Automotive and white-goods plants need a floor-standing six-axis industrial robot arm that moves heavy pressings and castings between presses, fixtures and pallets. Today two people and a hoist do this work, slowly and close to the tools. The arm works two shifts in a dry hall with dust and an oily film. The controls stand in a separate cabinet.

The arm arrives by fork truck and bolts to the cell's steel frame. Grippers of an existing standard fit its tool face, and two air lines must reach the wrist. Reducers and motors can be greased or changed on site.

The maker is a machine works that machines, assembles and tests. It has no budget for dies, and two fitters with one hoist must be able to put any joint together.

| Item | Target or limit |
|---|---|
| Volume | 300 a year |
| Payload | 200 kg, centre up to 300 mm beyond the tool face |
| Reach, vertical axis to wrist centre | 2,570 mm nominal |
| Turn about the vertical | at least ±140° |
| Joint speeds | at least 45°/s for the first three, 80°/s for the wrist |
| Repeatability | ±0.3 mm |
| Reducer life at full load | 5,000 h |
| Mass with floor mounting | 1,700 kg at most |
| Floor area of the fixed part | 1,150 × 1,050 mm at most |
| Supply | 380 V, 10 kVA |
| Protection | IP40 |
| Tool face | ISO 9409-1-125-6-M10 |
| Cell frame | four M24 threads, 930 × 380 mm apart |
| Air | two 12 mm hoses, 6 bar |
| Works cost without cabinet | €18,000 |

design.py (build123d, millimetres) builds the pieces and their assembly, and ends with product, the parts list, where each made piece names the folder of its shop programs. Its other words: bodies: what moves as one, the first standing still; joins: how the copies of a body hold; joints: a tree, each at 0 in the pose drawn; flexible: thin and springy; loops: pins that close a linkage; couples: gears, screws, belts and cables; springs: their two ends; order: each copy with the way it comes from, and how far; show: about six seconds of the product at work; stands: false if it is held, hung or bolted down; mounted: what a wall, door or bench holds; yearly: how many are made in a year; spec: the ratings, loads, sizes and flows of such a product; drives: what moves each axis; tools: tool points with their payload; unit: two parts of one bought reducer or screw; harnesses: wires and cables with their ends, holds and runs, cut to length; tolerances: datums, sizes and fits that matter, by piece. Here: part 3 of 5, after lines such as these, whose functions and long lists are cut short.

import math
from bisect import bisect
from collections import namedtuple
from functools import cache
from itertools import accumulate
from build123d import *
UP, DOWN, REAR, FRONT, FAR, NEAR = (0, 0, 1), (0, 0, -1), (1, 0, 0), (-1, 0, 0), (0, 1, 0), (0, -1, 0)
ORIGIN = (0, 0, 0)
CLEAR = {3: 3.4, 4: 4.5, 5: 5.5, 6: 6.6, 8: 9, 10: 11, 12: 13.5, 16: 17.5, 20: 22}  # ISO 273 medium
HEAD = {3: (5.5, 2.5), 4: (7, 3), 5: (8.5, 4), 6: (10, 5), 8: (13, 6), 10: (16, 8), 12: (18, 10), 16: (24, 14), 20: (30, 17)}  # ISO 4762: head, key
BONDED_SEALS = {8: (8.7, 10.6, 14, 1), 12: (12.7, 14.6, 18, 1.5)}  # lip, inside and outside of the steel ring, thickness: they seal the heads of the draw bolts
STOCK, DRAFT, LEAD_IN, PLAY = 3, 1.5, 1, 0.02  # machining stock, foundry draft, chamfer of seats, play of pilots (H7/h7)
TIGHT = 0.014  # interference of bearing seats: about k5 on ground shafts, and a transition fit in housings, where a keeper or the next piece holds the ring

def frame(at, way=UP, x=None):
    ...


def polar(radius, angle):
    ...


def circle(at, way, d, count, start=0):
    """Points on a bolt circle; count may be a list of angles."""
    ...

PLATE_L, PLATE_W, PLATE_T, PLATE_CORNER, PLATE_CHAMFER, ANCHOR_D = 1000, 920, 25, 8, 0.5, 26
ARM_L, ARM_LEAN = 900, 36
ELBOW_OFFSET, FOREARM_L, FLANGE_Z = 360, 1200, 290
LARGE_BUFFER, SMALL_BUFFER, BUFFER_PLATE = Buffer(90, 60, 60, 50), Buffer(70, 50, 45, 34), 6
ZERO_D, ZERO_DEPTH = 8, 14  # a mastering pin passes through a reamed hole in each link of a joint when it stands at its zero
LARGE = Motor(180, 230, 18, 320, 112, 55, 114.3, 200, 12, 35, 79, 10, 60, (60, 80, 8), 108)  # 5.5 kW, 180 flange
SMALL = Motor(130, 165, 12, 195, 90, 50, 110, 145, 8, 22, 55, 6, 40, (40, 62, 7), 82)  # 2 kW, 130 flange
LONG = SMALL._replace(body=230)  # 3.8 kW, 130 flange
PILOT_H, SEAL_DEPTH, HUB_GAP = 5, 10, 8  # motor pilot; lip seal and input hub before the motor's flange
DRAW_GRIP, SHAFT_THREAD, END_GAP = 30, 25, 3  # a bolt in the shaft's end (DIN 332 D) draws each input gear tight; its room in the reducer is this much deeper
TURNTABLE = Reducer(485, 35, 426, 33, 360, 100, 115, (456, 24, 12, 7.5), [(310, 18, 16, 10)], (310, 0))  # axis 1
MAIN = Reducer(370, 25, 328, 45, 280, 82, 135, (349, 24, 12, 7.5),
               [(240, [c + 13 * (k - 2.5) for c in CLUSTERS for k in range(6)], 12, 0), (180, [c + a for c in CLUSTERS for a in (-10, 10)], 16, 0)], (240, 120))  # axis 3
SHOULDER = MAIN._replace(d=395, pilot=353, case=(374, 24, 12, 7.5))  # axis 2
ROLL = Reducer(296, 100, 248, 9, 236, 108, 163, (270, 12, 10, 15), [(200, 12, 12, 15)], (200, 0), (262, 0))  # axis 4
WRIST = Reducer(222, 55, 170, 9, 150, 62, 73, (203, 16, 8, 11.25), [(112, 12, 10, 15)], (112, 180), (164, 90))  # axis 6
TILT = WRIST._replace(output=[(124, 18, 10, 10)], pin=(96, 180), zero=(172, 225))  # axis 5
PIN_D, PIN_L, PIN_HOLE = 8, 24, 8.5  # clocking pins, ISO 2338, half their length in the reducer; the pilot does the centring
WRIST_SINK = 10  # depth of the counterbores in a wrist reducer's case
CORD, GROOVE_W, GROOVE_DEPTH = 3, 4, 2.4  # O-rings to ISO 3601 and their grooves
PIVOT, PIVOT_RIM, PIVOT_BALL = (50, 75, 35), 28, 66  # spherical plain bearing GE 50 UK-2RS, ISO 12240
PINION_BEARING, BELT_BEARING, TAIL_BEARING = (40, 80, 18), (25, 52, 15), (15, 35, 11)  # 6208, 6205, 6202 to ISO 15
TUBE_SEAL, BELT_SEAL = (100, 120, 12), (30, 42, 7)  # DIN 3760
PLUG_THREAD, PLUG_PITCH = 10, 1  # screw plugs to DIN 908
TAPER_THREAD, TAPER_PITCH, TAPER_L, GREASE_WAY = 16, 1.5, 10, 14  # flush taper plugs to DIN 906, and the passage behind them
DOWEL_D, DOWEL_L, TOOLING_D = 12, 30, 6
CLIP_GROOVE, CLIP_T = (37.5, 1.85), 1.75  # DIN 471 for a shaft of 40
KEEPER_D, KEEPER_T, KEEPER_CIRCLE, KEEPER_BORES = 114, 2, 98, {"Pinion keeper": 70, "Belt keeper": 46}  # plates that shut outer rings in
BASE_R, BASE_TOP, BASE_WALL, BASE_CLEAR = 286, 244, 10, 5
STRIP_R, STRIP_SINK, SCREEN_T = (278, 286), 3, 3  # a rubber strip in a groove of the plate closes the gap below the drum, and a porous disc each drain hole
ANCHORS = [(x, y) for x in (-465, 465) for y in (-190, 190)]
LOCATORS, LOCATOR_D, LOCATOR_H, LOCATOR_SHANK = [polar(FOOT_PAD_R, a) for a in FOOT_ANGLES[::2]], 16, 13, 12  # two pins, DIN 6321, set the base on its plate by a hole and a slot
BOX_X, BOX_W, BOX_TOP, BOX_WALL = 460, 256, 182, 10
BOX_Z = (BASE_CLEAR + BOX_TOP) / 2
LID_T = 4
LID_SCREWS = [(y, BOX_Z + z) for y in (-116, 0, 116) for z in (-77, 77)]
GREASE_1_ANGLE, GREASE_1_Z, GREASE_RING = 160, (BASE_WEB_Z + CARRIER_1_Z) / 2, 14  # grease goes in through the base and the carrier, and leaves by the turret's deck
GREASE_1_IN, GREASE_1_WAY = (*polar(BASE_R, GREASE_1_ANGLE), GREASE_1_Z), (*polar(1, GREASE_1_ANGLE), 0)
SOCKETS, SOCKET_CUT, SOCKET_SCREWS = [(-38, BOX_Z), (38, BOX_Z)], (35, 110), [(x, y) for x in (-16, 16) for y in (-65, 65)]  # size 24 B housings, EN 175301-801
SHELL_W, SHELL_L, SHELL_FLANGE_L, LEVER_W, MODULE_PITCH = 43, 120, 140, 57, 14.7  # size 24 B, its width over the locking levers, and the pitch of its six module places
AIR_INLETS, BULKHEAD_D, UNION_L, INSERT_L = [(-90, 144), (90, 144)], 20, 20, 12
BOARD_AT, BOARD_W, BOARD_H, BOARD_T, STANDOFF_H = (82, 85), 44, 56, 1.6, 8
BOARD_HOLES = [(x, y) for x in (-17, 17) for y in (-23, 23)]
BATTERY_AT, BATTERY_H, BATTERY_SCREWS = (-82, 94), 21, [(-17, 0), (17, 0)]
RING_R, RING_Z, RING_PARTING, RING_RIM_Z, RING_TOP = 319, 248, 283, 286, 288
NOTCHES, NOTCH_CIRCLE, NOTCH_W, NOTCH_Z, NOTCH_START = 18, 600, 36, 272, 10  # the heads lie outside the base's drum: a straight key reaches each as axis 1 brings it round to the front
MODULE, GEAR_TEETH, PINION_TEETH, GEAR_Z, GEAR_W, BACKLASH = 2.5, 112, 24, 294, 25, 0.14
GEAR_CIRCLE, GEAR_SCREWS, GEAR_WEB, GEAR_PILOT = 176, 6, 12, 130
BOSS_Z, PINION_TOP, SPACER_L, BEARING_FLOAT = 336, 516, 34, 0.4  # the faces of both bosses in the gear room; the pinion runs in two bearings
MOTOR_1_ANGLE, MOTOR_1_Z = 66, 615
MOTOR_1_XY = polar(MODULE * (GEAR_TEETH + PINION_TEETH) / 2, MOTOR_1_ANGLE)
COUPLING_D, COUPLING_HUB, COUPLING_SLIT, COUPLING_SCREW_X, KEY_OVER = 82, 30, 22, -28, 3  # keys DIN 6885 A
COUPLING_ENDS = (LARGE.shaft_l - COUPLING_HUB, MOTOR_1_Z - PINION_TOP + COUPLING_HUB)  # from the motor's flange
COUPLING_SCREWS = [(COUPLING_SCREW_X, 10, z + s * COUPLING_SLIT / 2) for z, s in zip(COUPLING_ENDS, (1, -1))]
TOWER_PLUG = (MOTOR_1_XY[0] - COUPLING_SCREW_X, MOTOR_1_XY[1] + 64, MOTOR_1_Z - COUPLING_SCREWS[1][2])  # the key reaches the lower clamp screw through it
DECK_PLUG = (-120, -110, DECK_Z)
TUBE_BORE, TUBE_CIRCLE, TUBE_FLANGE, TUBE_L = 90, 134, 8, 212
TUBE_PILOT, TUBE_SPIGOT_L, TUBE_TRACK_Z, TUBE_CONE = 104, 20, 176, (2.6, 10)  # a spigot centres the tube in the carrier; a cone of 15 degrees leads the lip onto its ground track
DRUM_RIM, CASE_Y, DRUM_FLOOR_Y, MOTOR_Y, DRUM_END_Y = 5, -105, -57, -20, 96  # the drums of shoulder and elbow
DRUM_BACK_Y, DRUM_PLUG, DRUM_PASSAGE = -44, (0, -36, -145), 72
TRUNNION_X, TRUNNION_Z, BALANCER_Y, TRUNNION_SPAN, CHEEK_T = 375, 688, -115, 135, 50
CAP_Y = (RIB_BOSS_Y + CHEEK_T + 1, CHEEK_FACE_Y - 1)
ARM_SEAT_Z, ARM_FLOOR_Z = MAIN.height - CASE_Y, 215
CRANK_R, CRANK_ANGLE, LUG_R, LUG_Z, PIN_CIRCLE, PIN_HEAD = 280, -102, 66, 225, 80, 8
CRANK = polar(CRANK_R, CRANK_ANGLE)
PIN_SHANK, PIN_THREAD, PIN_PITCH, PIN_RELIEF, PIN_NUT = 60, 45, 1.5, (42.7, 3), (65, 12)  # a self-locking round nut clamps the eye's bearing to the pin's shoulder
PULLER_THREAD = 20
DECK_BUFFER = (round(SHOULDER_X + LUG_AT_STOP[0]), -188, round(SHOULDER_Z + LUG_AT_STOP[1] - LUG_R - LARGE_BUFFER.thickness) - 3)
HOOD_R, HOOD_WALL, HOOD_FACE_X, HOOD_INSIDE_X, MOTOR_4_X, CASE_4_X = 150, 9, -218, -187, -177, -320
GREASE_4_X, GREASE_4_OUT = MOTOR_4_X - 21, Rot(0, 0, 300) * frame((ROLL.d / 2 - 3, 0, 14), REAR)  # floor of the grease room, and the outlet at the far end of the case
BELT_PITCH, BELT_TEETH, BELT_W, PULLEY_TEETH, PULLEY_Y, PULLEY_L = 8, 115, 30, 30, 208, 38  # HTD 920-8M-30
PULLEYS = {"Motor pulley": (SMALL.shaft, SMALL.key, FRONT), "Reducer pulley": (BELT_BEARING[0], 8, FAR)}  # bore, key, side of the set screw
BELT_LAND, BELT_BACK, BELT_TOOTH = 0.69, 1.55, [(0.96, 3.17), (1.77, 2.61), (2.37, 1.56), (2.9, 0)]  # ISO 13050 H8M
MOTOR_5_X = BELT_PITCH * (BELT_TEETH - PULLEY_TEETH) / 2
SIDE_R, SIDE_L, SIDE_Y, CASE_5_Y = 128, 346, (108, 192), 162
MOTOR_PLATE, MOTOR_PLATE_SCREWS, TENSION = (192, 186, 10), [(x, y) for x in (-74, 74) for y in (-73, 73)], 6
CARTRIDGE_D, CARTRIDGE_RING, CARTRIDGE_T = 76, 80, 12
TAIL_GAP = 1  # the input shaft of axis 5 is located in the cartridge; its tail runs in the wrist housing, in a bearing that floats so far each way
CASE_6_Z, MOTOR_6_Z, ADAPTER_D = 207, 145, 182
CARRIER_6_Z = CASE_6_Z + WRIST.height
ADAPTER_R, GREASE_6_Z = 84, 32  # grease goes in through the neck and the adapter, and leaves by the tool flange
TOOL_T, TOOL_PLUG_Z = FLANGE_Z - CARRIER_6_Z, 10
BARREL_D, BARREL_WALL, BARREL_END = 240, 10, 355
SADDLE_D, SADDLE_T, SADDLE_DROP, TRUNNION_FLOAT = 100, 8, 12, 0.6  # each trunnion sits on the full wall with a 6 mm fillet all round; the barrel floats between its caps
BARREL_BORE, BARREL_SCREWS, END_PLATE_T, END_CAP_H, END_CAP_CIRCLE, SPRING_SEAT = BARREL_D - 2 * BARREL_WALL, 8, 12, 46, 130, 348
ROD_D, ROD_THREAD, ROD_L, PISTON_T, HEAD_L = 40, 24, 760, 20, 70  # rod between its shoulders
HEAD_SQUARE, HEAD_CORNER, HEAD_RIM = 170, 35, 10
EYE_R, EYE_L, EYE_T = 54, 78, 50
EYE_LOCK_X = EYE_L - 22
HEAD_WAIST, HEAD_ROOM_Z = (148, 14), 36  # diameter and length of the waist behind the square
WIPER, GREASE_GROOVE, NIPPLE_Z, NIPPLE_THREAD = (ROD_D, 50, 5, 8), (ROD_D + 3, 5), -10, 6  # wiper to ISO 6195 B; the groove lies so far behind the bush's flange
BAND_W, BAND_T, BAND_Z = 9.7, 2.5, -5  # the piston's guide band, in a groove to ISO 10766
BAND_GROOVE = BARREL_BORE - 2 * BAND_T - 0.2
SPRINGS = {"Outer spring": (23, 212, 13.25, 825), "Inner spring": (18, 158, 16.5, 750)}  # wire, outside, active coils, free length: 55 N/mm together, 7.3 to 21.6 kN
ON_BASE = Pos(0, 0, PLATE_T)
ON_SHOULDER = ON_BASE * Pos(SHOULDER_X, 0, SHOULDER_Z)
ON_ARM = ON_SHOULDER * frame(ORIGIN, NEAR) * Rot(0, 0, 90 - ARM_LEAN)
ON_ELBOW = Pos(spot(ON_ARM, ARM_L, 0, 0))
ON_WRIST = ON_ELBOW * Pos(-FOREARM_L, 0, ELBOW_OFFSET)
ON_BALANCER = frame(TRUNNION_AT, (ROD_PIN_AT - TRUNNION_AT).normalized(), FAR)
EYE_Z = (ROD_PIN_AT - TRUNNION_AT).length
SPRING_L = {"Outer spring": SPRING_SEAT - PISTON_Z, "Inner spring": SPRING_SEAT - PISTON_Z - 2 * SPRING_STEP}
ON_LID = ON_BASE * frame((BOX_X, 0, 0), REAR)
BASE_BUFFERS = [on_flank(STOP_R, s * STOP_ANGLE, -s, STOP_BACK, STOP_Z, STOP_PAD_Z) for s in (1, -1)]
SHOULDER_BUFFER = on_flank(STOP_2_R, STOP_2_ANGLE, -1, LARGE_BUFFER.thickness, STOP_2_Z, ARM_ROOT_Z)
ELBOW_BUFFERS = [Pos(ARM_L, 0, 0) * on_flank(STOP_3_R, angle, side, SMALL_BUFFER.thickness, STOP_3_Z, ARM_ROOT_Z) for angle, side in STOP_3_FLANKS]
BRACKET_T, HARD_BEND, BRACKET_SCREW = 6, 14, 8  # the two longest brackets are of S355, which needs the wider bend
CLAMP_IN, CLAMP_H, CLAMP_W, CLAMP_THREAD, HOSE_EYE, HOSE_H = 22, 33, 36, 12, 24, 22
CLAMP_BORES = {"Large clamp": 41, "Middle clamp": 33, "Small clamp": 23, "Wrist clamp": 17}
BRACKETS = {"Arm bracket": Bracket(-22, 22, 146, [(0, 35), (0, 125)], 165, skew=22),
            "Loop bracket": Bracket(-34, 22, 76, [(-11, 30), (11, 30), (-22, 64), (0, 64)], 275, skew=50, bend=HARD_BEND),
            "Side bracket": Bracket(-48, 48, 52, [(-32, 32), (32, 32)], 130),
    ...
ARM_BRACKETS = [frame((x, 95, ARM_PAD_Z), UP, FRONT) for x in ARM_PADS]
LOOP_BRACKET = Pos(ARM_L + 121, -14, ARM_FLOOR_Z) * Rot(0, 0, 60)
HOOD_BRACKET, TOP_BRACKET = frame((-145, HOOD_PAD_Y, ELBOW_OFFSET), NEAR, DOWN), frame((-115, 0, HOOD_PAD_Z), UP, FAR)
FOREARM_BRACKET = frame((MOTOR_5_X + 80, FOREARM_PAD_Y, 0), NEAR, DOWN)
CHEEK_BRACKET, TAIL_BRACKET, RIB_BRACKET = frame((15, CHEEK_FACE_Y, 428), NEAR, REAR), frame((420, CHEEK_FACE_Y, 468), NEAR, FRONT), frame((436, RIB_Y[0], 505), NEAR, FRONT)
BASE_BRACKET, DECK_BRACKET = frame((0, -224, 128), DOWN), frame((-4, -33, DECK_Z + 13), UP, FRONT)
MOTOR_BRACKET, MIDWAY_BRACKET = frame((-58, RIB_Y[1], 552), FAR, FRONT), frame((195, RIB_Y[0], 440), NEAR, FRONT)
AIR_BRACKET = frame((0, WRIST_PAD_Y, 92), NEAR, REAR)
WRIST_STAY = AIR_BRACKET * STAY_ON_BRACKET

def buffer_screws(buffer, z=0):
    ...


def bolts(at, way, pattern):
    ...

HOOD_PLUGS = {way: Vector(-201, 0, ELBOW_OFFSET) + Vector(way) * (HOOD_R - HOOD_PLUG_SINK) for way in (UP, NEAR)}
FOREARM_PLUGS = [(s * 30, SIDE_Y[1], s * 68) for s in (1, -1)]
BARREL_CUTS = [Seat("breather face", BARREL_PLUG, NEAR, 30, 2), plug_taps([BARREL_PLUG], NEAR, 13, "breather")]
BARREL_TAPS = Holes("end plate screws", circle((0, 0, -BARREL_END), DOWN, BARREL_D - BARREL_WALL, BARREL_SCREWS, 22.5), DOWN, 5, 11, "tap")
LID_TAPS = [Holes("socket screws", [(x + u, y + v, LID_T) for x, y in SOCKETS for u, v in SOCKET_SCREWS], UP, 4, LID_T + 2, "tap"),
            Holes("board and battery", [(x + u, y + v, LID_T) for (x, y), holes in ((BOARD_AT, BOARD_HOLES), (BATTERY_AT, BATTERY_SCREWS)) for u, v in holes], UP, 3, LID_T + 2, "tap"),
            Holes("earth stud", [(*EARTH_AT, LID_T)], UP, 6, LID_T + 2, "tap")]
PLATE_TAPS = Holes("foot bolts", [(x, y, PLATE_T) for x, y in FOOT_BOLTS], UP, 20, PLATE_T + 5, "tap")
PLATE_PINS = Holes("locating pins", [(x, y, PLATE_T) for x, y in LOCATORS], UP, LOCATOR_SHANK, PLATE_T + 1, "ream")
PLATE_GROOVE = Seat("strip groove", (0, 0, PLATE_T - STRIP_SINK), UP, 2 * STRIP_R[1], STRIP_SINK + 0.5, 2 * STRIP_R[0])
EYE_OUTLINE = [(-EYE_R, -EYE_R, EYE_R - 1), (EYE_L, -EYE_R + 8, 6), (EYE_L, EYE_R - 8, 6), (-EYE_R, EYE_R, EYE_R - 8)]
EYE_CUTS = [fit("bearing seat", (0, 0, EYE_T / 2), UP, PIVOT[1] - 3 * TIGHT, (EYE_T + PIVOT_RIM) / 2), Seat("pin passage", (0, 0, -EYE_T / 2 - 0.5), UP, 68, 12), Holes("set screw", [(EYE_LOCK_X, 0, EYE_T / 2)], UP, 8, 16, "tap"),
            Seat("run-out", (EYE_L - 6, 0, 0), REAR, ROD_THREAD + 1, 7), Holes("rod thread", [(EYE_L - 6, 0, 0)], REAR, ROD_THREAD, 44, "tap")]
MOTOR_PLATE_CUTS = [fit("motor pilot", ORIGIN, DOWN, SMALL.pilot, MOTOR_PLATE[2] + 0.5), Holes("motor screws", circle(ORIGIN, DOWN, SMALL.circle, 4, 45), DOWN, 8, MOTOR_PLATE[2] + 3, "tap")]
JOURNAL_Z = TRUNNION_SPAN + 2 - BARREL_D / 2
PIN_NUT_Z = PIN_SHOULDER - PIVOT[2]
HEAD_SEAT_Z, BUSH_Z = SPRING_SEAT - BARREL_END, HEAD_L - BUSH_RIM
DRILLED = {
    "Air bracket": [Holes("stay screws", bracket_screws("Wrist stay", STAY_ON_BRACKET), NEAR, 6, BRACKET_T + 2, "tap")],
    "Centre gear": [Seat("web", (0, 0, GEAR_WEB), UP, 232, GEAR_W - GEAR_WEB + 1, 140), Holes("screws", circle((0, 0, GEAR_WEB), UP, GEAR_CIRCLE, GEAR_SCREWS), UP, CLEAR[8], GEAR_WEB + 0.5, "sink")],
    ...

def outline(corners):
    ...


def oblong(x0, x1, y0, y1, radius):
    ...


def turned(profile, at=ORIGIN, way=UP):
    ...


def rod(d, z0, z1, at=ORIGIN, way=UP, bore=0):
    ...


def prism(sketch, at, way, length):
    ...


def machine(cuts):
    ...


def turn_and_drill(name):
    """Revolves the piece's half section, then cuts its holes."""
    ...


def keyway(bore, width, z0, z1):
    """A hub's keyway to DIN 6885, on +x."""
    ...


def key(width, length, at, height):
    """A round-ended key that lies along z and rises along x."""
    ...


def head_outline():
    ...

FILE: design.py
def make_front_head():
    with BuildPart() as head:
        turn_and_drill("Front head")
        with BuildSketch(Plane.XY.offset(HEAD_RIM)):
            Circle(BARREL_D / 2)
            add(head_outline(), mode=Mode.SUBTRACT)
        extrude(amount=HEAD_L, mode=Mode.SUBTRACT)
        add(rod(BARREL_D, HEAD_RIM, HEAD_RIM + HEAD_WAIST[1], bore=HEAD_WAIST[0]), mode=Mode.SUBTRACT)
    return head.part


def make_end_cap():
    with BuildPart() as cap:
        turn_and_drill("End cap")
    return cap.part


def make_end_plate():
    with BuildPart() as plate:
        turn_and_drill("End plate")
    return plate.part


def make_trunnion():
    with BuildPart() as trunnion:
        turn_and_drill("Trunnion")
        add(rod(BARREL_D, -SADDLE_D, SADDLE_D, (0, 0, -BARREL_D / 2), FAR), mode=Mode.SUBTRACT)
    return trunnion.part


def make_guide_bush():
    with BuildPart() as bush:
        turn_and_drill("Guide bush")
        add(rod(GREASE_GROOVE[0], NIPPLE_Z - GREASE_GROOVE[1] / 2, NIPPLE_Z + GREASE_GROOVE[1] / 2), mode=Mode.SUBTRACT)
    return bush.part


def make_piston():
    with BuildPart() as piston:
        turn_and_drill("Piston")
        add(rod(BARREL_D, BAND_Z - BAND_W, BAND_Z, bore=BAND_GROOVE), mode=Mode.SUBTRACT)
    return piston.part


def make_rod():
    with BuildPart() as bar:
        turn_and_drill("Rod")
    return bar.part


def make_rod_pin():
    with BuildPart() as pin:
        turn_and_drill("Rod pin")
        add(rod(PIN_SHANK, PIN_NUT_Z + 2 - PIN_RELIEF[1], PIN_NUT_Z + 2, bore=PIN_RELIEF[0]), mode=Mode.SUBTRACT)
    return pin.part


def make_trunnion_cap():
    with BuildPart() as cap:
        turn_and_drill("Trunnion cap")
    return cap.part


def make_bearing_cartridge():
    with BuildPart() as cartridge:
        turn_and_drill("Bearing cartridge")
    return cartridge.part


def make_motor_adapter():
    with BuildPart() as adapter:
        turn_and_drill("Motor adapter")
    return adapter.part


def make_tool_flange():
    with BuildPart() as flange:
        turn_and_drill("Tool flange")
    return flange.part


def make_barrel():
    with BuildPart() as barrel:
        with BuildSketch():
            Circle(BARREL_D / 2)
            Circle(BARREL_BORE / 2, mode=Mode.SUBTRACT)
        extrude(amount=BARREL_END, both=True)
        machine([*BARREL_CUTS, BARREL_TAPS])
    return barrel.part


def make_rod_eye():
    with BuildPart() as eye:
        extrude(outline(EYE_OUTLINE), amount=EYE_T / 2, both=True)
        machine(EYE_CUTS)
    return eye.part


def coil_spring(name):
    # The room that the coils take. They are of 51CrV4, quenched, tempered and shot-peened, with closed and ground ends; the inner one is left-handed
    wire, outside, *_ = SPRINGS[name]
    with BuildPart() as spring:
        with BuildSketch():
            Circle(outside / 2)
            Circle(outside / 2 - wire, mode=Mode.SUBTRACT)
        extrude(amount=SPRING_L[name])
    return spring.part


def make_outer_spring():
    return coil_spring("Outer spring")


def make_inner_spring():
    return coil_spring("Inner spring")


def mounting_plate_blank():
    with BuildSketch() as blank:
        RectangleRounded(PLATE_L, PLATE_W, PLATE_CORNER)
        with Locations(ANCHORS):
            Circle(ANCHOR_D / 2, mode=Mode.SUBTRACT)
    return blank.sketch


def make_mounting_plate():
    with BuildPart() as plate:
        extrude(mounting_plate_blank(), amount=PLATE_T)
        chamfer(plate.faces().filter_by(Plane.XY).edges(), PLATE_CHAMFER)
        machine([PLATE_TAPS, PLATE_PINS, PLATE_GROOVE])
    return plate.part


def motor_plate_blank():
    with BuildSketch() as blank:
        RectangleRounded(*MOTOR_PLATE[:2], 34)
        with Locations(MOTOR_PLATE_SCREWS):  # slots to tension the belt
            SlotCenterToCenter(TENSION, CLEAR[8] + 0.5, mode=Mode.SUBTRACT)
        Circle(SMALL.pilot / 2 - 2, mode=Mode.SUBTRACT)
    return blank.sketch


def make_motor_plate():
    with BuildPart() as plate:
        extrude(motor_plate_blank(), amount=MOTOR_PLATE[2])
        machine(MOTOR_PLATE_CUTS)
    return plate.part


def keeper_blank(name):
    with BuildSketch() as blank:
        Circle(KEEPER_D / 2)
        Circle(KEEPER_BORES[name] / 2, mode=Mode.SUBTRACT)
        with PolarLocations(KEEPER_CIRCLE / 2, 4):
            Circle(CLEAR[6] / 2, mode=Mode.SUBTRACT)
    return blank.sketch


def make_pinion_keeper():
    with BuildPart() as keeper:
        extrude(keeper_blank("Pinion keeper"), amount=KEEPER_T)
    return keeper.part


def make_belt_keeper():
    with BuildPart() as keeper:
        extrude(keeper_blank("Belt keeper"), amount=KEEPER_T)
    return keeper.part


def connector_lid_blank():
    with BuildSketch() as blank:
        with Locations((0, BOX_Z)):
            RectangleRounded(BOX_W, BOX_TOP - BASE_CLEAR, 10)
        with Locations(LID_SCREWS):
            Circle(CLEAR[6] / 2, mode=Mode.SUBTRACT)
        with Locations(SOCKETS):
            RectangleRounded(*SOCKET_CUT, 2, mode=Mode.SUBTRACT)
        with Locations(AIR_INLETS):
            Circle(BULKHEAD_D / 2 + 0.25, mode=Mode.SUBTRACT)
    return blank.sketch


def make_connector_lid():
    with BuildPart() as lid:
        extrude(connector_lid_blank(), amount=LID_T)
        machine(LID_TAPS)
    return lid.part


def leg_holes(b):
    return b.leg_holes or [(b.skew, b.leg - CLAMP_IN, CLEAR[BRACKET_SCREW])]


def bracket_flats(b):
    """The corners of foot (x, y) and leg (x, z), each from the end of the bend on."""
    half, start, top = b.width / 2, BRACKET_T + b.bend, b.leg - 2 * CLAMP_IN
    right, left = [(half, start + 2), (b.x1, start + 2, 4)] if b.x1 > half else [], [(b.x0, start + 2, 4), (-half, start + 2)] if b.x0 < -half else []
    foot = [(half, start), *right, (b.x1, b.foot, 8), (b.x0, b.foot, 8), *left, (-half, start)]
    side = lambda x: [(x, start), *([(x, 30), (x + b.skew, top)] if b.skew else []), (x + b.skew, b.leg, 8)]
    return foot, side(-half) + side(half)[::-1]


def bracket(name):
    b = BRACKETS[name]
    start, (foot, leg) = BRACKET_T + b.bend, bracket_flats(b)
    with BuildPart() as angle:
        extrude(outline(foot), amount=BRACKET_T, dir=UP)
        with BuildSketch(Plane.YZ):
            with Locations((start, start)):
                Circle(start)
                Circle(b.bend, mode=Mode.SUBTRACT)
            Rectangle(start, start, align=Align.MIN, mode=Mode.INTERSECT)
        extrude(amount=b.width / 2, both=True)
        extrude(Plane.XZ * outline(leg), amount=BRACKET_T, dir=FAR)
        add([rod(b.hole_d, -1, BRACKET_T + 1, (x, y, 0)) for x, y in b.holes] + [rod(d, -1, BRACKET_T + 1, (x, 0, z), FAR) for x, z, d in leg_holes(b)], mode=Mode.SUBTRACT)
        machine(DRILLED.get(name, []))
    return angle.part


def make_arm_bracket():
    return bracket("Arm bracket")


def make_loop_bracket():
    return bracket("Loop bracket")


def make_side_bracket():
    return bracket("Side bracket")


def make_cheek_bracket():
    return bracket("Cheek bracket")


def make_tail_bracket():
    return bracket("Tail bracket")


def make_deck_bracket():
    return bracket("Deck bracket")


def make_short_bracket():
    return bracket("Short bracket")


def make_air_bracket():
    return bracket("Air bracket")


def make_wrist_stay():
    return bracket("Wrist stay")


def make_battery_board():
    with BuildPart() as board:
        with BuildSketch():
            Rectangle(BOARD_W, BOARD_H)
            with Locations(BOARD_HOLES):
                Circle(1.6, mode=Mode.SUBTRACT)
        extrude(amount=BOARD_T)
    return board.part


# ======== Bought units and standard parts ========

def hexagon(across_flats, z0, z1):
    with BuildSketch() as sketch:
        RegularPolygon(across_flats / 2, 6, major_radius=False)
    return prism(sketch.sketch, (0, 0, z0), UP, z1 - z0)


def motor_sockets(m):
    """The mouths of the power socket and of the encoder socket."""
    return (m.socket, 0, (110 if m is LARGE else 25) - m.body), (m.cap_d / 2 + 14, 0, -m.body - m.cap / 2)


@cache
def make_servo_motor(m):
    """Housing with winding, brake and encoder. The flange is at z = 0, and the shaft points to +z."""
    holes = circle(ORIGIN, UP, m.circle, 4, 45)
    with BuildPart() as motor:
        with BuildSketch():
            Rectangle(m.square, m.square)
            Circle(m.corner / 2, mode=Mode.INTERSECT)
        extrude(amount=-m.body)
        with BuildSketch(Plane.XY.offset(-m.flange)):  # room for screws and key
            with PolarLocations(m.circle / 2 + 30 - m.screw, 4, 45):
                RectangleRounded(60, 5 * m.screw, 2 * m.screw)
        extrude(amount=-m.body, mode=Mode.SUBTRACT)
        add([rod(2 * m.square, z - 1.5, z, bore=m.square - 2) for z in (-2.5 * m.flange, -0.78 * m.body)], mode=Mode.SUBTRACT)  # seams of the end shields
        add(turned([(0, -m.body), (m.cap_d / 2, -m.body), (m.cap_d / 2, -m.body - m.cap, 5), (0, -m.body - m.cap)]))
        add(rod(m.pilot - PLAY, 0, PILOT_H))
        for mouth, d in zip(motor_sockets(m), (38 if m is LARGE else 20, 16)):
            add(rod(d, -24, 0, mouth, REAR))
        if m is LARGE:  # lifting eyes
            with Locations([frame((s * 76, s * 34, -m.body - 17), FAR) for s in (1, -1)]):
                Torus(15, 4.5)
        add([rod(CLEAR[m.screw], -m.flange, 0, p) for p in holes], mode=Mode.SUBTRACT)
        add(rotor_body(m, 0.05), mode=Mode.SUBTRACT)
    return motor.part


def rotor_body(m, gap=0):
    """Shaft, magnet drum, brake disc and encoder disc."""
    r, drum_r, disc_r, air = m.shaft / 2 + gap, 0.29 * m.square, 0.33 * m.square, 12 * gap
    z0, z1, brake, encoder = air - 2.5 * m.flange, -0.72 * m.body - air, -0.86 * m.body, -m.body - m.cap / 2
    return turned([(0, m.shaft_l), (r, m.shaft_l, -1), (r, z0), (drum_r + air, z0), (drum_r + air, z1), (r, z1), (r, brake + gap), (disc_r + air, brake + gap), (disc_r + air, brake - 6 - gap), (5 + air, brake - 6 - gap),
                   (5 + air, encoder + air), (24 + air, encoder + air), (24 + air, encoder - 2 - air), (0, encoder - 2 - air)])


@cache
def make_servo_rotor(m):
    with BuildPart() as rotor:
        add(rotor_body(m))
        add(key(m.key, m.shaft_l - 20, (m.shaft / 2 - 3, 0, m.shaft_l / 2 + 7), 3 + KEY_OVER))
        add(rod(m.screw, m.shaft_l - SHAFT_THREAD, m.shaft_l), mode=Mode.SUBTRACT)
    return rotor.part


def ring_groove_z(r):
    return -min(r.rear / 2, 12)


def race_top(r):
    return r.flange - 4 - ZERO_DEPTH * bool(r.zero)


def make_reducer_case(r):
    """The pin ring with the outer races. Its mounting face is at z = 0, and the output lies toward +z."""
    bore, pilot, z = r.carrier / 2 + 0.05, (r.pilot - PLAY) / 2, ring_groove_z(r)
    holes, screw = bolts(ORIGIN, UP, r.case), r.case[2]
    with BuildPart() as case:
        add(turned([(bore, -r.rear), (pilot, -r.rear, -1), (pilot, z - GROOVE_W / 2), (r.pilot / 2 - GROOVE_DEPTH, z - GROOVE_W / 2), (r.pilot / 2 - GROOVE_DEPTH, z + GROOVE_W / 2), (pilot, z + GROOVE_W / 2), (pilot, 0),
                    (r.d / 2, 0), (r.d / 2, r.flange, -1), (bore, r.flange), (bore, race_top(r) + 0.05), (bore + 5, race_top(r) + 0.05), (bore + 5, 3.95), (bore, 3.95)]))
        if r.height - r.flange > 50:
            add(rod(r.pilot - 4, r.flange, r.flange + 16, bore=2 * bore))
        if r is ROLL:  # its case turns, and is shut by a wall; the grease leaves beside it
            add(turned([(0, -r.rear), (bore, -r.rear), (bore, 0), (13.5, 0), (13.5, -2 - END_GAP), (0, -2 - END_GAP)]))
            add([GREASE_4_OUT * rod(16, 0, 4), GREASE_4_OUT * rod(PLUG_THREAD, -24, 0)], mode=Mode.SUBTRACT)
        add([rod(screw, 0, 2 * screw + 2, p) if r is ROLL else rod(CLEAR[screw], 0, r.flange, p) for p in holes], mode=Mode.SUBTRACT)
        add(rod(PIN_D, 0, PIN_L / 2, (r.case[0] / 2, 0, 0)), mode=Mode.SUBTRACT)
        if r.zero:
            add(rod(ZERO_D, -ZERO_DEPTH, 0, (*polar(r.zero[0] / 2, r.zero[1]), r.flange)), mode=Mode.SUBTRACT)
        if r in (TILT, WRIST):
            add([rod(HEAD[screw][0] + 1.5, r.flange - WRIST_SINK, r.flange, p) for p in holes], mode=Mode.SUBTRACT)
    return case.part


def carrier_threads(r):
    """Mouth, size and depth of the threads in a carrier's output face."""
    patterns = r.output + ([(TUBE_CIRCLE, 4, 6, 45)] if r is TURNTABLE else [])
    return [(p, b[2], 2 * b[2] + 4) for b in patterns for p in bolts((0, 0, r.height), UP, b)]


def make_reducer_carrier(r):
    """The output carrier with cranks, lobed discs and inner races; teeth and rollers are not drawn."""
    radius = r.carrier / 2
    bores = {TURNTABLE.carrier: [(TUBE_PILOT, -r.rear, r.height), (GEAR_PILOT + 0.1, -r.rear, 9), (GEAR_PILOT + 10.1, -26.05, 2.05)], MAIN.carrier: [(62, -r.rear, 2 + END_GAP), (37, 0, 42 + END_GAP), (10, 0, r.height)],
             ROLL.carrier: [(r.d, -r.rear, 1), (26, 0, r.height), (44, 80 - END_GAP, r.height)], WRIST.carrier: [(42, -r.rear, 1 + END_GAP), (26, 0, 35 + END_GAP), (10, 0, r.height)]}[r.carrier]
    if r is TILT:  # its input shaft passes right through
        bores[1] = (27, 0, r.height)
    with BuildPart() as carrier:
        add(turned([(0, -r.rear + 1), (radius, -r.rear + 1), (radius, 4), (radius + 5, 4), (radius + 5, race_top(r)), (radius, race_top(r)), (radius, r.flange), (radius - PLAY / 2, r.flange), (radius - PLAY / 2, r.height, -1), (0, r.height)]))
        add([rod(*b) for b in bores], mode=Mode.SUBTRACT)
        add(rod(r.ring + GROOVE_W, r.height - GROOVE_DEPTH, r.height, bore=r.ring - GROOVE_W), mode=Mode.SUBTRACT)
        add([rod(d, -depth, 0, p) for p, d, depth in carrier_threads(r)], mode=Mode.SUBTRACT)
        pin_d, pin_depth = (PIN_HOLE, PIN_L / 2 + 1) if r is ROLL else (PIN_D, PIN_L / 2)  # the shut case of axis 4 leaves no way for an anvil, so that pin is pressed into the elbow housing
        add(rod(pin_d, -pin_depth, 0, (*polar(r.pin[0] / 2, r.pin[1]), r.height)), mode=Mode.SUBTRACT)
        if r is TURNTABLE:
            inlet = (*polar(r.output[0][0] / 2, -GREASE_1_ANGLE), r.height)
            add([rod(8, -r.height - r.rear, 0, inlet), rod(GREASE_RING + CORD + GROOVE_W, -GROOVE_DEPTH, 0, inlet, bore=GREASE_RING + CORD - GROOVE_W)], mode=Mode.SUBTRACT)
    return carrier.part


@cache
def make_input_gear(m, stem, reach):
    """A reducer's input gear, bored for the motor's shaft and its draw bolt; z runs from the motor's flange."""
    head, shank, seat = BONDED_SEALS[m.screw][2] / 2 + 0.25, m.screw / 2 + 0.25, m.shaft_l + DRAW_GRIP
    with BuildPart() as gear:
        add(turned([(m.shaft / 2, HUB_GAP, -0.5), (m.hub / 2, HUB_GAP, -1), (m.hub / 2, m.shaft_l + 8), (stem / 2, m.shaft_l + 8), (stem / 2, reach, -1),
                    (head, reach), (head, seat), (shank, seat), (shank, m.shaft_l), (m.shaft / 2, m.shaft_l)]))
        add(keyway(m.shaft, m.key, HUB_GAP, m.shaft_l), mode=Mode.SUBTRACT)
    return gear.part


def make_disc_coupling():
    """Two slit hubs and the spacer between their disc packs; z runs from the motor's flange."""
    (z0, z1), r = COUPLING_ENDS, COUPLING_D / 2
    with BuildPart() as coupling:
        add(turned([(LARGE.shaft / 2, z0, -1), (r, z0, -1), (r, z1, -1), (LARGE.shaft / 2, z1, -1)]))
        add([rod(COUPLING_D + 2, z, z + 4, bore=COUPLING_D - 10) for z in (z0 + COUPLING_HUB, z1 - COUPLING_HUB - 4)], mode=Mode.SUBTRACT)
        add([rod(46, z0 + COUPLING_HUB, z1 - COUPLING_HUB), keyway(LARGE.shaft, LARGE.key, z0, z0 + COUPLING_HUB)], mode=Mode.SUBTRACT)
        for (x, y, z), s in zip(COUPLING_SCREWS, (1, -1)):
            with Locations((-r / 2, 0, z)):
                Box(r, 2, COUPLING_SLIT, mode=Mode.SUBTRACT)
            with Locations((-r / 2, 0, z + s * COUPLING_SLIT / 2)):
                Box(r, COUPLING_D + 2, 1.5, mode=Mode.SUBTRACT)
            add([rod(d, y0, y1, (x, 0, z), FAR) for d, y0, y1 in ((8, -r, 0), (CLEAR[8], 0, y), (14, y, r))], mode=Mode.SUBTRACT)
    return coupling.part


def make_input_sleeve():
    """The hollow reducer's input, which runs in two bearings of its own and carries the centre gear."""
    with BuildPart() as sleeve:
        add(turned([(53, -54), (GEAR_PILOT / 2, -54), (GEAR_PILOT / 2, -48), (GEAR_PILOT / 2 + 5, -48), (GEAR_PILOT / 2 + 5, -20), (GEAR_PILOT / 2, -20), (GEAR_PILOT / 2, -10),
                    (100, -10), (100, 0), ((GEAR_PILOT - PLAY) / 2, 0), ((GEAR_PILOT - PLAY) / 2, 3.5, -0.5), (53, 3.5)]))
        add([rod(8, -10, 0, p) for p in circle(ORIGIN, UP, GEAR_CIRCLE, GEAR_SCREWS)], mode=Mode.SUBTRACT)
    return sleeve.part


def make_input_shaft():
    end, shoulder, r = CASE_5_Y - PULLEY_Y - PULLEY_L, CASE_5_Y - SIDE_Y[1] - CARTRIDGE_T + BELT_BEARING[2], (BELT_BEARING[0] + TIGHT) / 2
    tail, seat = TILT.height + TAIL_GAP, (TAIL_BEARING[0] + TIGHT / 2) / 2
    with BuildPart() as shaft:
        add(turned([(0, end), (r, end, -1), (r, shoulder), (BELT_SEAL[0] / 2, shoulder, -1), (BELT_SEAL[0] / 2, -5), (r, 0), (r, 35, -1), (9.5, 35), (9.5, tail),
                    (seat, tail), (seat, tail + TAIL_BEARING[2], -0.5), (0, tail + TAIL_BEARING[2])]))
        add(key(8, PULLEY_L - 6, (BELT_BEARING[0] / 2 - 4, 0, end + PULLEY_L / 2), 4), mode=Mode.SUBTRACT)
    return shaft.part


def make_key(width, height, length):
    with BuildPart() as feather:
        add(key(width, length, ORIGIN, height))
    return feather.part


@cache
def make_bearing_ring(size, outer):
    bore, d, w = size
    split, ridge, gap = (bore + d) / 4, (d - bore) / 14, 0.05 * outer
    race = [(split - ridge + gap + outer * 2 * ridge, 0), (split - ridge + gap + outer * 2 * ridge, w / 4 - gap), (split + 2 * ridge + gap, w / 4 - gap)]
    seat = (d if outer else bore) / 2
    with BuildPart() as ring:
        add(turned([(seat, 0, -0.5), *race, *[(r, w - z) for r, z in race[::-1]], (seat, w, -0.5)]))
    return ring.part


@cache
def make_pivot_ring(outer):
    bore, d, w = PIVOT
    with BuildPart() as ring:
        if outer:
            Cylinder(d / 2, PIVOT_RIM)
            Sphere(PIVOT_BALL / 2 + 0.05, mode=Mode.SUBTRACT)
        else:
            Sphere(PIVOT_BALL / 2)
            Cylinder(d / 2, w, mode=Mode.INTERSECT)
            Hole(bore / 2)
    return ring.part


@cache
def make_shaft_seal(shaft, d, w):
    """Its back is at z = 0; the lip and the open side, toward +z, face the grease."""
    with BuildPart() as seal:
        add(turned([(shaft / 2 + 1, 0), (d / 2, 0), (d / 2, w, -0.5), (d / 2 - 2, w), (d / 2 - 2, 2), (shaft / 2 + 3, 2), (shaft / 2 + 3, w - 1), (shaft / 2, w - 1), (shaft / 2, w - 3)]))
    return seal.part


def make_rod_wiper():
    bore, d, case, height = WIPER
    with BuildPart() as wiper:
        add(turned([(bore / 2 + 1, 0), (d / 2, 0, -0.5), (d / 2, case), (bore / 2 + 2.5, case), (bore / 2 + 0.6, height), (bore / 2 - 0.1, height), (bore / 2 + 1, case - 1)]))
    return wiper.part


def make_guide_band():
    with BuildPart() as band:
        add(rod(BAND_GROOVE + 2 * BAND_T, 0.2 - BAND_W, 0, bore=BAND_GROOVE))
        with Locations(Pos(0, -BAND_GROOVE / 2, -BAND_W / 2) * Rot(0, 45, 0)):  # the scarf lets the air by
            Box(8, 4 * BAND_T, 3 * BAND_W, mode=Mode.SUBTRACT)
    return band.part


GREASE_NIPPLE_D = 6  # thread, major diameter
GREASE_NIPPLE_DEEP = 5.5  # length of the thread
GREASE_NIPPLE_AF = 7  # hexagon, across flats
GREASE_NIPPLE_BODY = 3  # height of the hexagon
GREASE_NIPPLE_ANGLE = 0  # the head's lean from the thread's axis
GREASE_NIPPLE_Z = 3  # height at which the head's axis leaves the thread's
GREASE_NIPPLE_OUT = 0  # along the head's axis to its foot
GREASE_NIPPLE_HEAD = 6.5  # diameter of the head's bead, which the coupler grips


def make_grease_nipple_nipple():
    lean = math.radians(GREASE_NIPPLE_ANGLE)
    along = (math.sin(lean), 0, math.cos(lean))
    with BuildPart() as nipple:
        Cylinder(GREASE_NIPPLE_D / 2, GREASE_NIPPLE_DEEP, align=(Align.CENTER, Align.CENTER, Align.MAX))
        chamfer(nipple.edges().group_by(Axis.Z)[0], 0.6)
        with BuildSketch():
            RegularPolygon(GREASE_NIPPLE_AF / 2, 6, major_radius=False, rotation=30)  # a flat faces +x
        extrude(amount=GREASE_NIPPLE_BODY)
        with BuildSketch(Plane(origin=(0, 0, GREASE_NIPPLE_Z), x_dir=(along[2], 0, -along[0]), z_dir=(0, -1, 0))):  # half the head
            f = GREASE_NIPPLE_OUT
            Polygon((0, 0), (3, 0), (3, f), (2.45, f + 1.4), (2.45, f + 2.8), (GREASE_NIPPLE_HEAD / 2, f + 3.8), (GREASE_NIPPLE_HEAD / 2, f + 4.9), (1.6, f + 7.5), (0, f + 7.5), align=None)
        revolve(axis=Axis((0, 0, GREASE_NIPPLE_Z), along))
        with Locations(Plane(origin=(0, 0, GREASE_NIPPLE_Z), x_dir=(along[2], 0, -along[0]), z_dir=along).offset(GREASE_NIPPLE_OUT + 7.5)):
            Cylinder(1, 1, mode=Mode.SUBTRACT)
            with Locations((0, 0, -0.9)):
                Sphere(0.9)  # the ball that closes it
        with Locations((0, 0, -GREASE_NIPPLE_DEEP)):
            Cylinder(1.25, GREASE_NIPPLE_DEEP + GREASE_NIPPLE_Z, align=(Align.CENTER, Align.CENTER, Align.MIN), mode=Mode.SUBTRACT)
    return nipple.part


@cache
def make_bonded_seal(d, rubber):
    """The steel ring, or the lip inside it, drawn free."""
    lip, web, outside, t = BONDED_SEALS[d]
    crest = (2 * lip + web) / 6
    with BuildPart() as seal:
        add(turned([(lip / 2, t / 2), (crest, -0.15 * t), (web / 2, 0), (web / 2, t), (crest, 1.15 * t)]) if rubber else rod(outside, 0, t, bore=web))
    return seal.part


@cache
def make_o_ring(middle_d):
    with BuildPart() as ring:
        Torus(middle_d / 2, CORD / 2)
    return ring.part


PULLEY_R = PULLEY_TEETH * BELT_PITCH / (2 * math.pi)


def make_pulley(bore, key_width, screw_way):
    with BuildPart() as pulley:
        with BuildSketch(Plane.XY.offset(2)):
            Circle(PULLEY_R - BELT_LAND)
            with PolarLocations(PULLEY_R, PULLEY_TEETH, Vector(screw_way).get_angle(Vector(REAR))):
                SlotOverall(8.6, 6.2, mode=Mode.SUBTRACT)
        extrude(amount=PULLEY_L - 4)
        add([rod(2 * PULLEY_R + 6, z, z + 2) for z in (0, PULLEY_L - 2)])
        add([rod(bore, 0, PULLEY_L), keyway(bore, key_width, 0, PULLEY_L), rod(8, 0, PULLEY_R, (0, 0, PULLEY_L / 2), screw_way)], mode=Mode.SUBTRACT)
    return pulley.part


def belt_point(s, out):
    """The point that lies s along the belt's pitch line and so far outside it."""
    lap, s = divmod(s % (BELT_PITCH * BELT_TEETH), BELT_PITCH * BELT_TEETH / 2)
    x, y = polar(PULLEY_R + out, 90 - math.degrees(max(s - MOTOR_5_X, 0) / PULLEY_R))
    x += min(s, MOTOR_5_X)
    return (MOTOR_5_X - x, -y) if lap else (x, y)


def make_timing_belt():
    tooth = [(-u, h) for u, h in BELT_TOOTH[::-1]] + BELT_TOOTH
    with BuildPart() as belt:
        with BuildSketch():
            with Locations((MOTOR_5_X / 2, 0)):
                SlotCenterToCenter(MOTOR_5_X, 2 * (PULLEY_R + BELT_BACK))
            add(Face(Wire.make_polygon([belt_point(k * BELT_PITCH + u, -BELT_LAND - h) for k in range(BELT_TEETH) for u, h in tooth][::-1])), mode=Mode.SUBTRACT)
        extrude(amount=BELT_W / 2, both=True)
    return belt.part

@cache
def make_cap_screw(d, length):
    head, socket = HEAD[d]
    with BuildPart() as screw:
        add(turned([(0, -length), (d / 2, -length, -min(0.6, 0.12 * d)), (d / 2, 0), (head / 2, 0), (head / 2, d, -0.1 * d), (0, d)]))
        add(hexagon(socket, 0.45 * d, d), mode=Mode.SUBTRACT)
    return screw.part


def make_set_screw(d, length):
    with BuildPart() as screw:
        add(turned([(0, -length), (d / 2, -length, -1), (d / 2, 0), (0, 0)]))
        add(hexagon(d / 2, -length / 2, 0), mode=Mode.SUBTRACT)
    return screw.part


@cache
def make_washer(bore, d, thickness):
    with BuildPart() as washer:
        add(rod(d, 0, thickness, bore=bore))
    return washer.part


@cache
def make_nut(d, across_flats, height):
    with BuildPart() as nut:
        add(hexagon(across_flats, 0, height))
        add(turned([(d / 2, 0), (across_flats / 2, 0), (0.6 * across_flats, height / 8), (0.6 * across_flats, height * 7 / 8), (across_flats / 2, height), (d / 2, height)]), mode=Mode.INTERSECT)
    return nut.part


@cache
def make_dowel(d, length):
    with BuildPart() as dowel:
        add(turned([(0, 0), (d / 2, 0, -0.1 * d), (d / 2, length, -0.1 * d), (0, length)]))
    return dowel.part


def make_locating_pin():
    r, shank = LOCATOR_D / 2 - 0.01, LOCATOR_SHANK / 2 + 0.01
    with BuildPart() as pin:
        add(turned([(0, -LOCATOR_SHANK), (shank, -LOCATOR_SHANK, -1), (shank, 0), (r, 0), (r, LOCATOR_H - 3.5), (r - 1, LOCATOR_H), (0, LOCATOR_H)]))
    return pin.part


def make_round_nut():
    d, height = PIN_NUT
    with BuildPart() as nut:
        add(turned([(PIN_THREAD / 2, 0), (28, 0), (d / 2, 2.5), (d / 2, height, -1), (PIN_THREAD / 2, height)]))
        with PolarLocations(d / 2, 4):
            Box(5, 6, 3 * height, mode=Mode.SUBTRACT)
    return nut.part


def make_base_strip():
    """Drawn as the base presses it."""
    with BuildPart() as strip:
        add(rod(2 * STRIP_R[1], 0, STRIP_SINK + BASE_CLEAR, bore=2 * STRIP_R[0]))
    return strip.part


def make_drain_screen():
    with BuildPart() as screen:
        add(rod(TOOLING_D, 0, SCREEN_T))
    return screen.part


def make_hexagon_plug():
    with BuildPart() as plug:
        add([hexagon(36, 0, 5), rod(PULLER_THREAD, -12, 0)])
        add(rod(10, 2, 5), mode=Mode.SUBTRACT)
    return plug.part


@cache
def make_taper_plug():
    with BuildPart() as plug:
        add(turned([(0, -TAPER_L), (TAPER_THREAD / 2, -TAPER_L, -1), (TAPER_THREAD / 2, 0), (0, 0)]))
        add(hexagon(8, -5, 0), mode=Mode.SUBTRACT)
    return plug.part


def make_breather():
    with BuildPart() as breather:
        add([rod(PLUG_THREAD, -8, 0), hexagon(22, 0, 4), turned([(0, 4), (14, 4), (14, 14, 3), (0, 14)])])
        add([rod(4, -8, 8), rod(3, -15, 15, (0, 0, 7), REAR)], mode=Mode.SUBTRACT)
    return breather.part


@cache
def make_screw_plug():
    with BuildPart() as plug:
        add(turned([(0, -8), (PLUG_THREAD / 2, -8, -0.6), (PLUG_THREAD / 2, 0), (7, 0), (7, 3, -0.5), (0, 3)]))
        add(hexagon(5, -2, 3), mode=Mode.SUBTRACT)
    return plug.part


def make_circlip():
    r = CLIP_GROOVE[0] / 2
    with BuildPart() as clip:
        with BuildSketch():
            with Locations((0, 0.9)):
                Circle(r + 3.5)
            with Locations((0, -r - 1)):
                RectangleRounded(15.6, 10, 2)
            Circle(r, mode=Mode.SUBTRACT)
            with Locations((0, -r)):
                Rectangle(5.6, r, mode=Mode.SUBTRACT)
            with Locations([(x, -r - 3) for x in (-5.3, 5.3)]):
                Circle(1.25, mode=Mode.SUBTRACT)
        extrude(amount=CLIP_T)
    return clip.part


@cache
def make_buffer(b):
    """A block of polyurethane, cast on a steel plate."""
    with BuildPart() as buffer:
        with BuildSketch():
            RectangleRounded(b.length, b.width, 5)
        extrude(amount=b.thickness)
        chamfer(buffer.faces().sort_by(Axis.Z)[-1].edges(), 2)
        add([rod(d, z, b.thickness, p) for p in buffer_screws(b) for d, z in ((CLEAR[8], 0), (15, BUFFER_PLATE))], mode=Mode.SUBTRACT)
    return buffer.part


def hose_eye(bore):
    return bore / 2 + HOSE_EYE / 2 + 5, HOSE_H


@cache
def make_harness_clamp(bore):
    """A hinged clamp, drawn shut: one eye for the cables, one for the pair of hoses. The bundle runs along x."""
    with BuildPart() as clamp:
        with BuildSketch(Plane.YZ):
            Rectangle(30, CLAMP_H, align=(Align.CENTER, Align.MIN))
            with Locations((0, CLAMP_H)):
                Circle(bore / 2 + 9)
        extrude(amount=CLAMP_W / 2, both=True)
        add(rod(HOSE_EYE + 6, -5, 5, (0, *hose_eye(bore)), REAR))
        add([rod(bore, -CLAMP_W, CLAMP_W, (0, 0, CLAMP_H), REAR), rod(HOSE_EYE, -CLAMP_W, CLAMP_W, (0, *hose_eye(bore)), REAR), rod(BRACKET_SCREW, 0, CLAMP_THREAD)], mode=Mode.SUBTRACT)
    return clamp.part


def locking_levers(top):
    """Two stirrups on pivots, drawn shut over the rim at that height."""
    end = SHELL_L / 2 + 1.4
    with BuildPart() as lever:
        add(prism(outline([(end - 37, top - 10, 4), (end - 25, top - 20, 4), (end, top + 2), (end, top + 14), (end - 18, top + 14, 4)]), (-25, 0, 0), REAR, 50))
        Box(SHELL_W + 1, SHELL_L + 0.4, 4 * top, mode=Mode.SUBTRACT)
        add([rod(9, SHELL_W / 2 - 1, LEVER_W / 2, (0, end - 27, top - 10), way) for way in (REAR, FRONT)])
    return [lever.part, Rot(0, 0, 180) * lever.part]


def make_bulkhead_socket(modules):
    with BuildSketch() as insert:
        RectangleRounded(SOCKET_CUT[0] - 1, SOCKET_CUT[1] - 2, 2)
    with BuildPart() as socket:
        with BuildSketch():
            RectangleRounded(SHELL_W, SHELL_FLANGE_L, 4)
            with Locations(SOCKET_SCREWS):
                Circle(CLEAR[4] / 2, mode=Mode.SUBTRACT)
        extrude(amount=4)
        with BuildSketch():
            RectangleRounded(SHELL_W, SHELL_L, 4)
        extrude(amount=28)
        add(locking_levers(28))
        extrude(insert.sketch, amount=LID_T + INSERT_L, dir=DOWN)
        extrude(Pos(0, 0, 16) * insert.sketch, amount=12, dir=UP, mode=Mode.SUBTRACT)
        for k, (contact, columns, rows) in enumerate(modules):
            with Locations((0, MODULE_PITCH * (k - (len(modules) - 1) / 2), 16)):
                with GridLocations(30 / columns, 13 / rows, columns, rows):
                    Hole(contact / 2, 8)
    return socket.part


@cache
def make_bulkhead_union():
    with BuildPart() as union:
        add([hexagon(24, 0, 6), rod(BULKHEAD_D, -UNION_L, 0), rod(BULKHEAD_D - 1, 6, UNION_L)])
        Hole(4)
    return union.part


@cache
def make_standoff():
    with BuildPart() as standoff:
        add([hexagon(5.5, 0, STANDOFF_H), rod(3, -LID_T, 0)])
        add(rod(3, 2, STANDOFF_H), mode=Mode.SUBTRACT)
    return standoff.part


def make_battery_pack():
    with BuildPart() as pack:
        extrude(oblong(-11, 11, -28, 28, 3), amount=BATTERY_H, dir=UP)
        with BuildSketch():
            SlotCenterToCenter(2 * BATTERY_SCREWS[1][0], 10)
            with Locations(BATTERY_SCREWS):
                Circle(CLEAR[3] / 2, mode=Mode.SUBTRACT)
        extrude(amount=2)
    return pack.part


# ======== Places ========

REDUCERS = {1: TURNTABLE, 2: SHOULDER, 3: MAIN, 4: ROLL, 5: TILT, 6: WRIST}
MOTORS = {1: LARGE, 2: LARGE, 3: LARGE, 4: LONG, 5: LONG, 6: SMALL}
MOTOR_BODIES = {1: "turret", 2: "turret", 3: "elbow", 4: "elbow", 5: "forearm", 6: "wrist"}
CASE_AT = {1: ON_BASE * frame((0, 0, RING_Z), DOWN), 2: ON_SHOULDER * frame((0, CASE_Y, 0), NEAR), 3: ON_ELBOW * frame((0, CASE_Y, 0), NEAR),
           4: ON_ELBOW * frame((CASE_4_X, 0, ELBOW_OFFSET), REAR), 5: ON_WRIST * frame((0, CASE_5_Y, 0), NEAR), 6: ON_WRIST * Pos(0, 0, CASE_6_Z)}
CARRIER_AT = CASE_AT | {2: ON_ARM * Pos(0, 0, -CASE_Y), 3: ON_ARM * Pos(ARM_L, 0, -CASE_Y)}
MOTOR_AT = {1: ON_BASE * frame((*MOTOR_1_XY, MOTOR_1_Z), DOWN, FRONT), 2: ON_SHOULDER * frame((0, MOTOR_Y, 0), NEAR, DOWN), 3: ON_ELBOW * frame((0, MOTOR_Y, 0), NEAR, UP),
            4: ON_ELBOW * frame((MOTOR_4_X, 0, ELBOW_OFFSET), FRONT, UP), 5: ON_WRIST * frame((MOTOR_5_X, SIDE_Y[1], 0), FAR, REAR), 6: ON_WRIST * frame((0, 0, MOTOR_6_Z), UP, NEAR)}
ON_DRAW_BOLTS = {a: MOTOR_AT[a] * Pos(0, 0, MOTORS[a].shaft_l + DRAW_GRIP) for a in (2, 3, 4, 6)}
ON_GEAR = ON_BASE * Pos(0, 0, GEAR_Z) * Rot(0, 0, MOTOR_1_ANGLE)
ON_PINION = ON_BASE * Pos(*MOTOR_1_XY, GEAR_Z) * Rot(0, 0, MOTOR_1_ANGLE + 180 / PINION_TEETH)
ON_PINS = [place for a, r in REDUCERS.items() for place in (CASE_AT[a] * Pos(r.case[0] / 2, 0, 0), CARRIER_AT[a] * Pos(*polar(r.pin[0] / 2, r.pin[1]), r.height))] + [ON_BASE * Pos(NOTCH_CIRCLE / 2, 0, RING_TOP)]
ON_TRUNNIONS = [ON_BALANCER * frame((s * BARREL_D / 2, 0, 0), (s, 0, 0)) for s in (1, -1)]
ON_EYE = ON_BALANCER * frame((0, 0, EYE_Z), REAR, DOWN)
ON_END_PLATE, ON_BUSH = ON_BALANCER * frame((0, 0, -BARREL_END), DOWN), ON_BALANCER * Pos(0, 0, BARREL_END + BUSH_Z)
ON_END_CAP, ON_ROD_PIN = ON_END_PLATE * Pos(0, 0, END_PLATE_T), ON_ARM * Pos(*CRANK, LUG_Z)
ON_PIVOTS = [place * Pos(0, 0, JOURNAL_Z + PIVOT[2] / 2) for place in ON_TRUNNIONS] + [ON_EYE]
ON_CAPS = [ON_BASE * frame((TRUNNION_X, y, TRUNNION_Z), way) for y, way in zip(CAP_Y, (FAR, NEAR))]
ON_SIDE = ON_WRIST * frame((0, SIDE_Y[1], 0), FAR)
ON_PULLEYS = [place * Pos(0, 0, PULLEY_Y - SIDE_Y[1]) for place in (MOTOR_AT[5], ON_SIDE)]
# Set screws go in with thread lock
ON_SET_SCREWS = [*[place * frame((0, 0, PULLEY_L / 2), way) * Pos(0, 0, bore / 2 + 10) for place, (bore, _, way) in zip(ON_PULLEYS, PULLEYS.values())], ON_EYE * Pos(EYE_LOCK_X, 0, ROD_THREAD / 2 + 10)]
ON_BOARD, ON_BATTERY = ON_LID * frame((*BOARD_AT, -STANDOFF_H), DOWN, FRONT), ON_LID * frame((*BATTERY_AT, 0), DOWN, FRONT)
BUFFERS = {"Large buffer-1": (LARGE_BUFFER, "base", ON_BASE * BASE_BUFFERS[0]), "Large buffer-2": (LARGE_BUFFER, "base", ON_BASE * BASE_BUFFERS[1]),
           "Large buffer-3": (LARGE_BUFFER, "turret", ON_BASE * Pos(DECK_BUFFER)), "Large buffer-4": (LARGE_BUFFER, "lower arm", ON_ARM * SHOULDER_BUFFER),
           "Small buffer-1": (SMALL_BUFFER, "lower arm", ON_ARM * ELBOW_BUFFERS[0]), "Small buffer-2": (SMALL_BUFFER, "lower arm", ON_ARM * ELBOW_BUFFERS[1])}
ON_TAPER_PLUGS = [place * Pos(0, 0, -1) for place in (ON_BASE * frame(GREASE_1_IN, GREASE_1_WAY, UP), ON_BASE * Pos(DECK_PLUG), ON_WRIST * frame((-ADAPTER_R, 0, MOTOR_6_Z + GREASE_6_Z), FRONT))]
ON_UNIONS = [ON_LID * Pos(x, y, LID_T) for x, y in AIR_INLETS] + [ON_WRIST * AIR_BRACKET * frame((x, 0, z), NEAR) for x, z, _ in BRACKETS["Air bracket"].leg_holes]
ON_PLUGS = {"turret": [ON_BASE * frame(TOWER_PLUG, FAR), ON_SHOULDER * frame(DRUM_PLUG, FAR)],
            "lower arm": [ON_ARM * Pos(x, 0, ARM_FLOOR_Z) for x in (0, ARM_L)],
            "elbow": [ON_ELBOW * frame(at, way) for way, at in [(FAR, DRUM_PLUG), *HOOD_PLUGS.items()]],
            "forearm": [*[ON_WRIST * frame(p, FAR) for p in FOREARM_PLUGS], CASE_AT[4] * GREASE_4_OUT],
            "flange": [ON_WRIST * Pos(0, 0, CARRIER_6_Z + TOOL_PLUG_Z)],
            "barrel": [ON_END_CAP * Pos(0, 0, END_CAP_H)]}
ON_PINION_BEARINGS = [ON_BASE * Pos(*MOTOR_1_XY, BOSS_Z + z) for z in (0, PINION_BEARING[2] + SPACER_L)]
ON_BELT_BEARING, ON_TAIL_BEARING = ON_SIDE * Pos(0, 0, CARTRIDGE_T - BELT_BEARING[2]), CASE_AT[5] * Pos(0, 0, TILT.height + TAIL_GAP)

# The stations of the harness from the base outward: bracket, its body and place; clamp, the side of the leg that it sits on, and how it is turned
Station = namedtuple("Station", "bracket body place clamp inside turn")
STATIONS = {"base": Station("Short bracket-1", "base", ON_BASE * BASE_BRACKET, "Large clamp-1", False, 0),
            "deck": Station("Deck bracket-1", "turret", ON_BASE * DECK_BRACKET, "Large clamp-2", False, 90),
            "motors": Station("Short bracket-2", "turret", ON_BASE * MOTOR_BRACKET, "Middle clamp-1", False, 65),
            "midway": Station("Short bracket-3", "turret", ON_BASE * MIDWAY_BRACKET, "Middle clamp-2", False, 0),
            "rib": Station("Tail bracket-1", "turret", ON_BASE * RIB_BRACKET, "Middle clamp-3", True, 20),
            "tail": Station("Tail bracket-2", "turret", ON_BASE * TAIL_BRACKET, "Middle clamp-4", True, 0),
            "cheek": Station("Cheek bracket-1", "turret", ON_BASE * CHEEK_BRACKET, "Middle clamp-5", False, 0),
            "arm low": Station("Arm bracket-1", "lower arm", ON_ARM * ARM_BRACKETS[0], "Middle clamp-6", False, 0),
            "arm high": Station("Arm bracket-2", "lower arm", ON_ARM * ARM_BRACKETS[1], "Middle clamp-7", False, 0),
            "loop": Station("Loop bracket-1", "lower arm", ON_ARM * LOOP_BRACKET, "Middle clamp-8", True, 0),
            "hood": Station("Side bracket-1", "elbow", ON_ELBOW * HOOD_BRACKET, "Middle clamp-9", False, 25),
            "top": Station("Short bracket-4", "elbow", ON_ELBOW * TOP_BRACKET, "Middle clamp-10", False, 0),
            "forearm": Station("Side bracket-2", "forearm", ON_WRIST * FOREARM_BRACKET, "Small clamp-1", False, 0),
            "wrist": Station("Wrist stay-1", "wrist", ON_WRIST * WRIST_STAY, "Wrist clamp-1", False, -50)}


def kind(copy):
    return copy.rpartition("-")[0]


def clamp_place(s):
    b = BRACKETS[kind(s.bracket)]
    return s.place * frame((b.skew, BRACKET_T * s.inside, b.leg - CLAMP_IN), *((FAR, FRONT) if s.inside else (NEAR, REAR))) * Rot(0, 0, s.turn)


def brackets(name):
    return [s.place for s in STATIONS.values() if kind(s.bracket) == name]


def clamps(name):
    return [clamp_place(s) * make_harness_clamp(CLAMP_BORES[name]) for s in STATIONS.values() if kind(s.clamp) == name]


# Sets of cap screws: thread, length, body, and where each head bears. Class 12.9, the bright ones in zinc flake; with their thread in aluminium they get the torque of class 8.8, on washers over it that of 10.9
Screws = namedtuple("Screws", "d length body places")


def heads(place, points, way):
    return [place * frame(p, way) for p in points]


def case_screws(axis, length, body, z, way=UP):
    return Screws(REDUCERS[axis].case[2], length, body, heads(CASE_AT[axis], bolts((0, 0, z), UP, REDUCERS[axis].case), way))


def carrier_screws(axis, length, body, grip, row=0):
    r = REDUCERS[axis]
    return Screws(r.output[row][2], length, body, heads(CARRIER_AT[axis], bolts((0, 0, r.height + grip), UP, r.output[row]), UP))


def motor_screws(axis, body):
    m = MOTORS[axis]
    return Screws(m.screw, 35 if m is LARGE else 20 if axis == 5 else 25, body, heads(MOTOR_AT[axis], circle((0, 0, -m.flange), UP, m.circle, 4, 45), DOWN))


ARM_WEB = ARM_FLOOR_Z - ARM_SEAT_Z
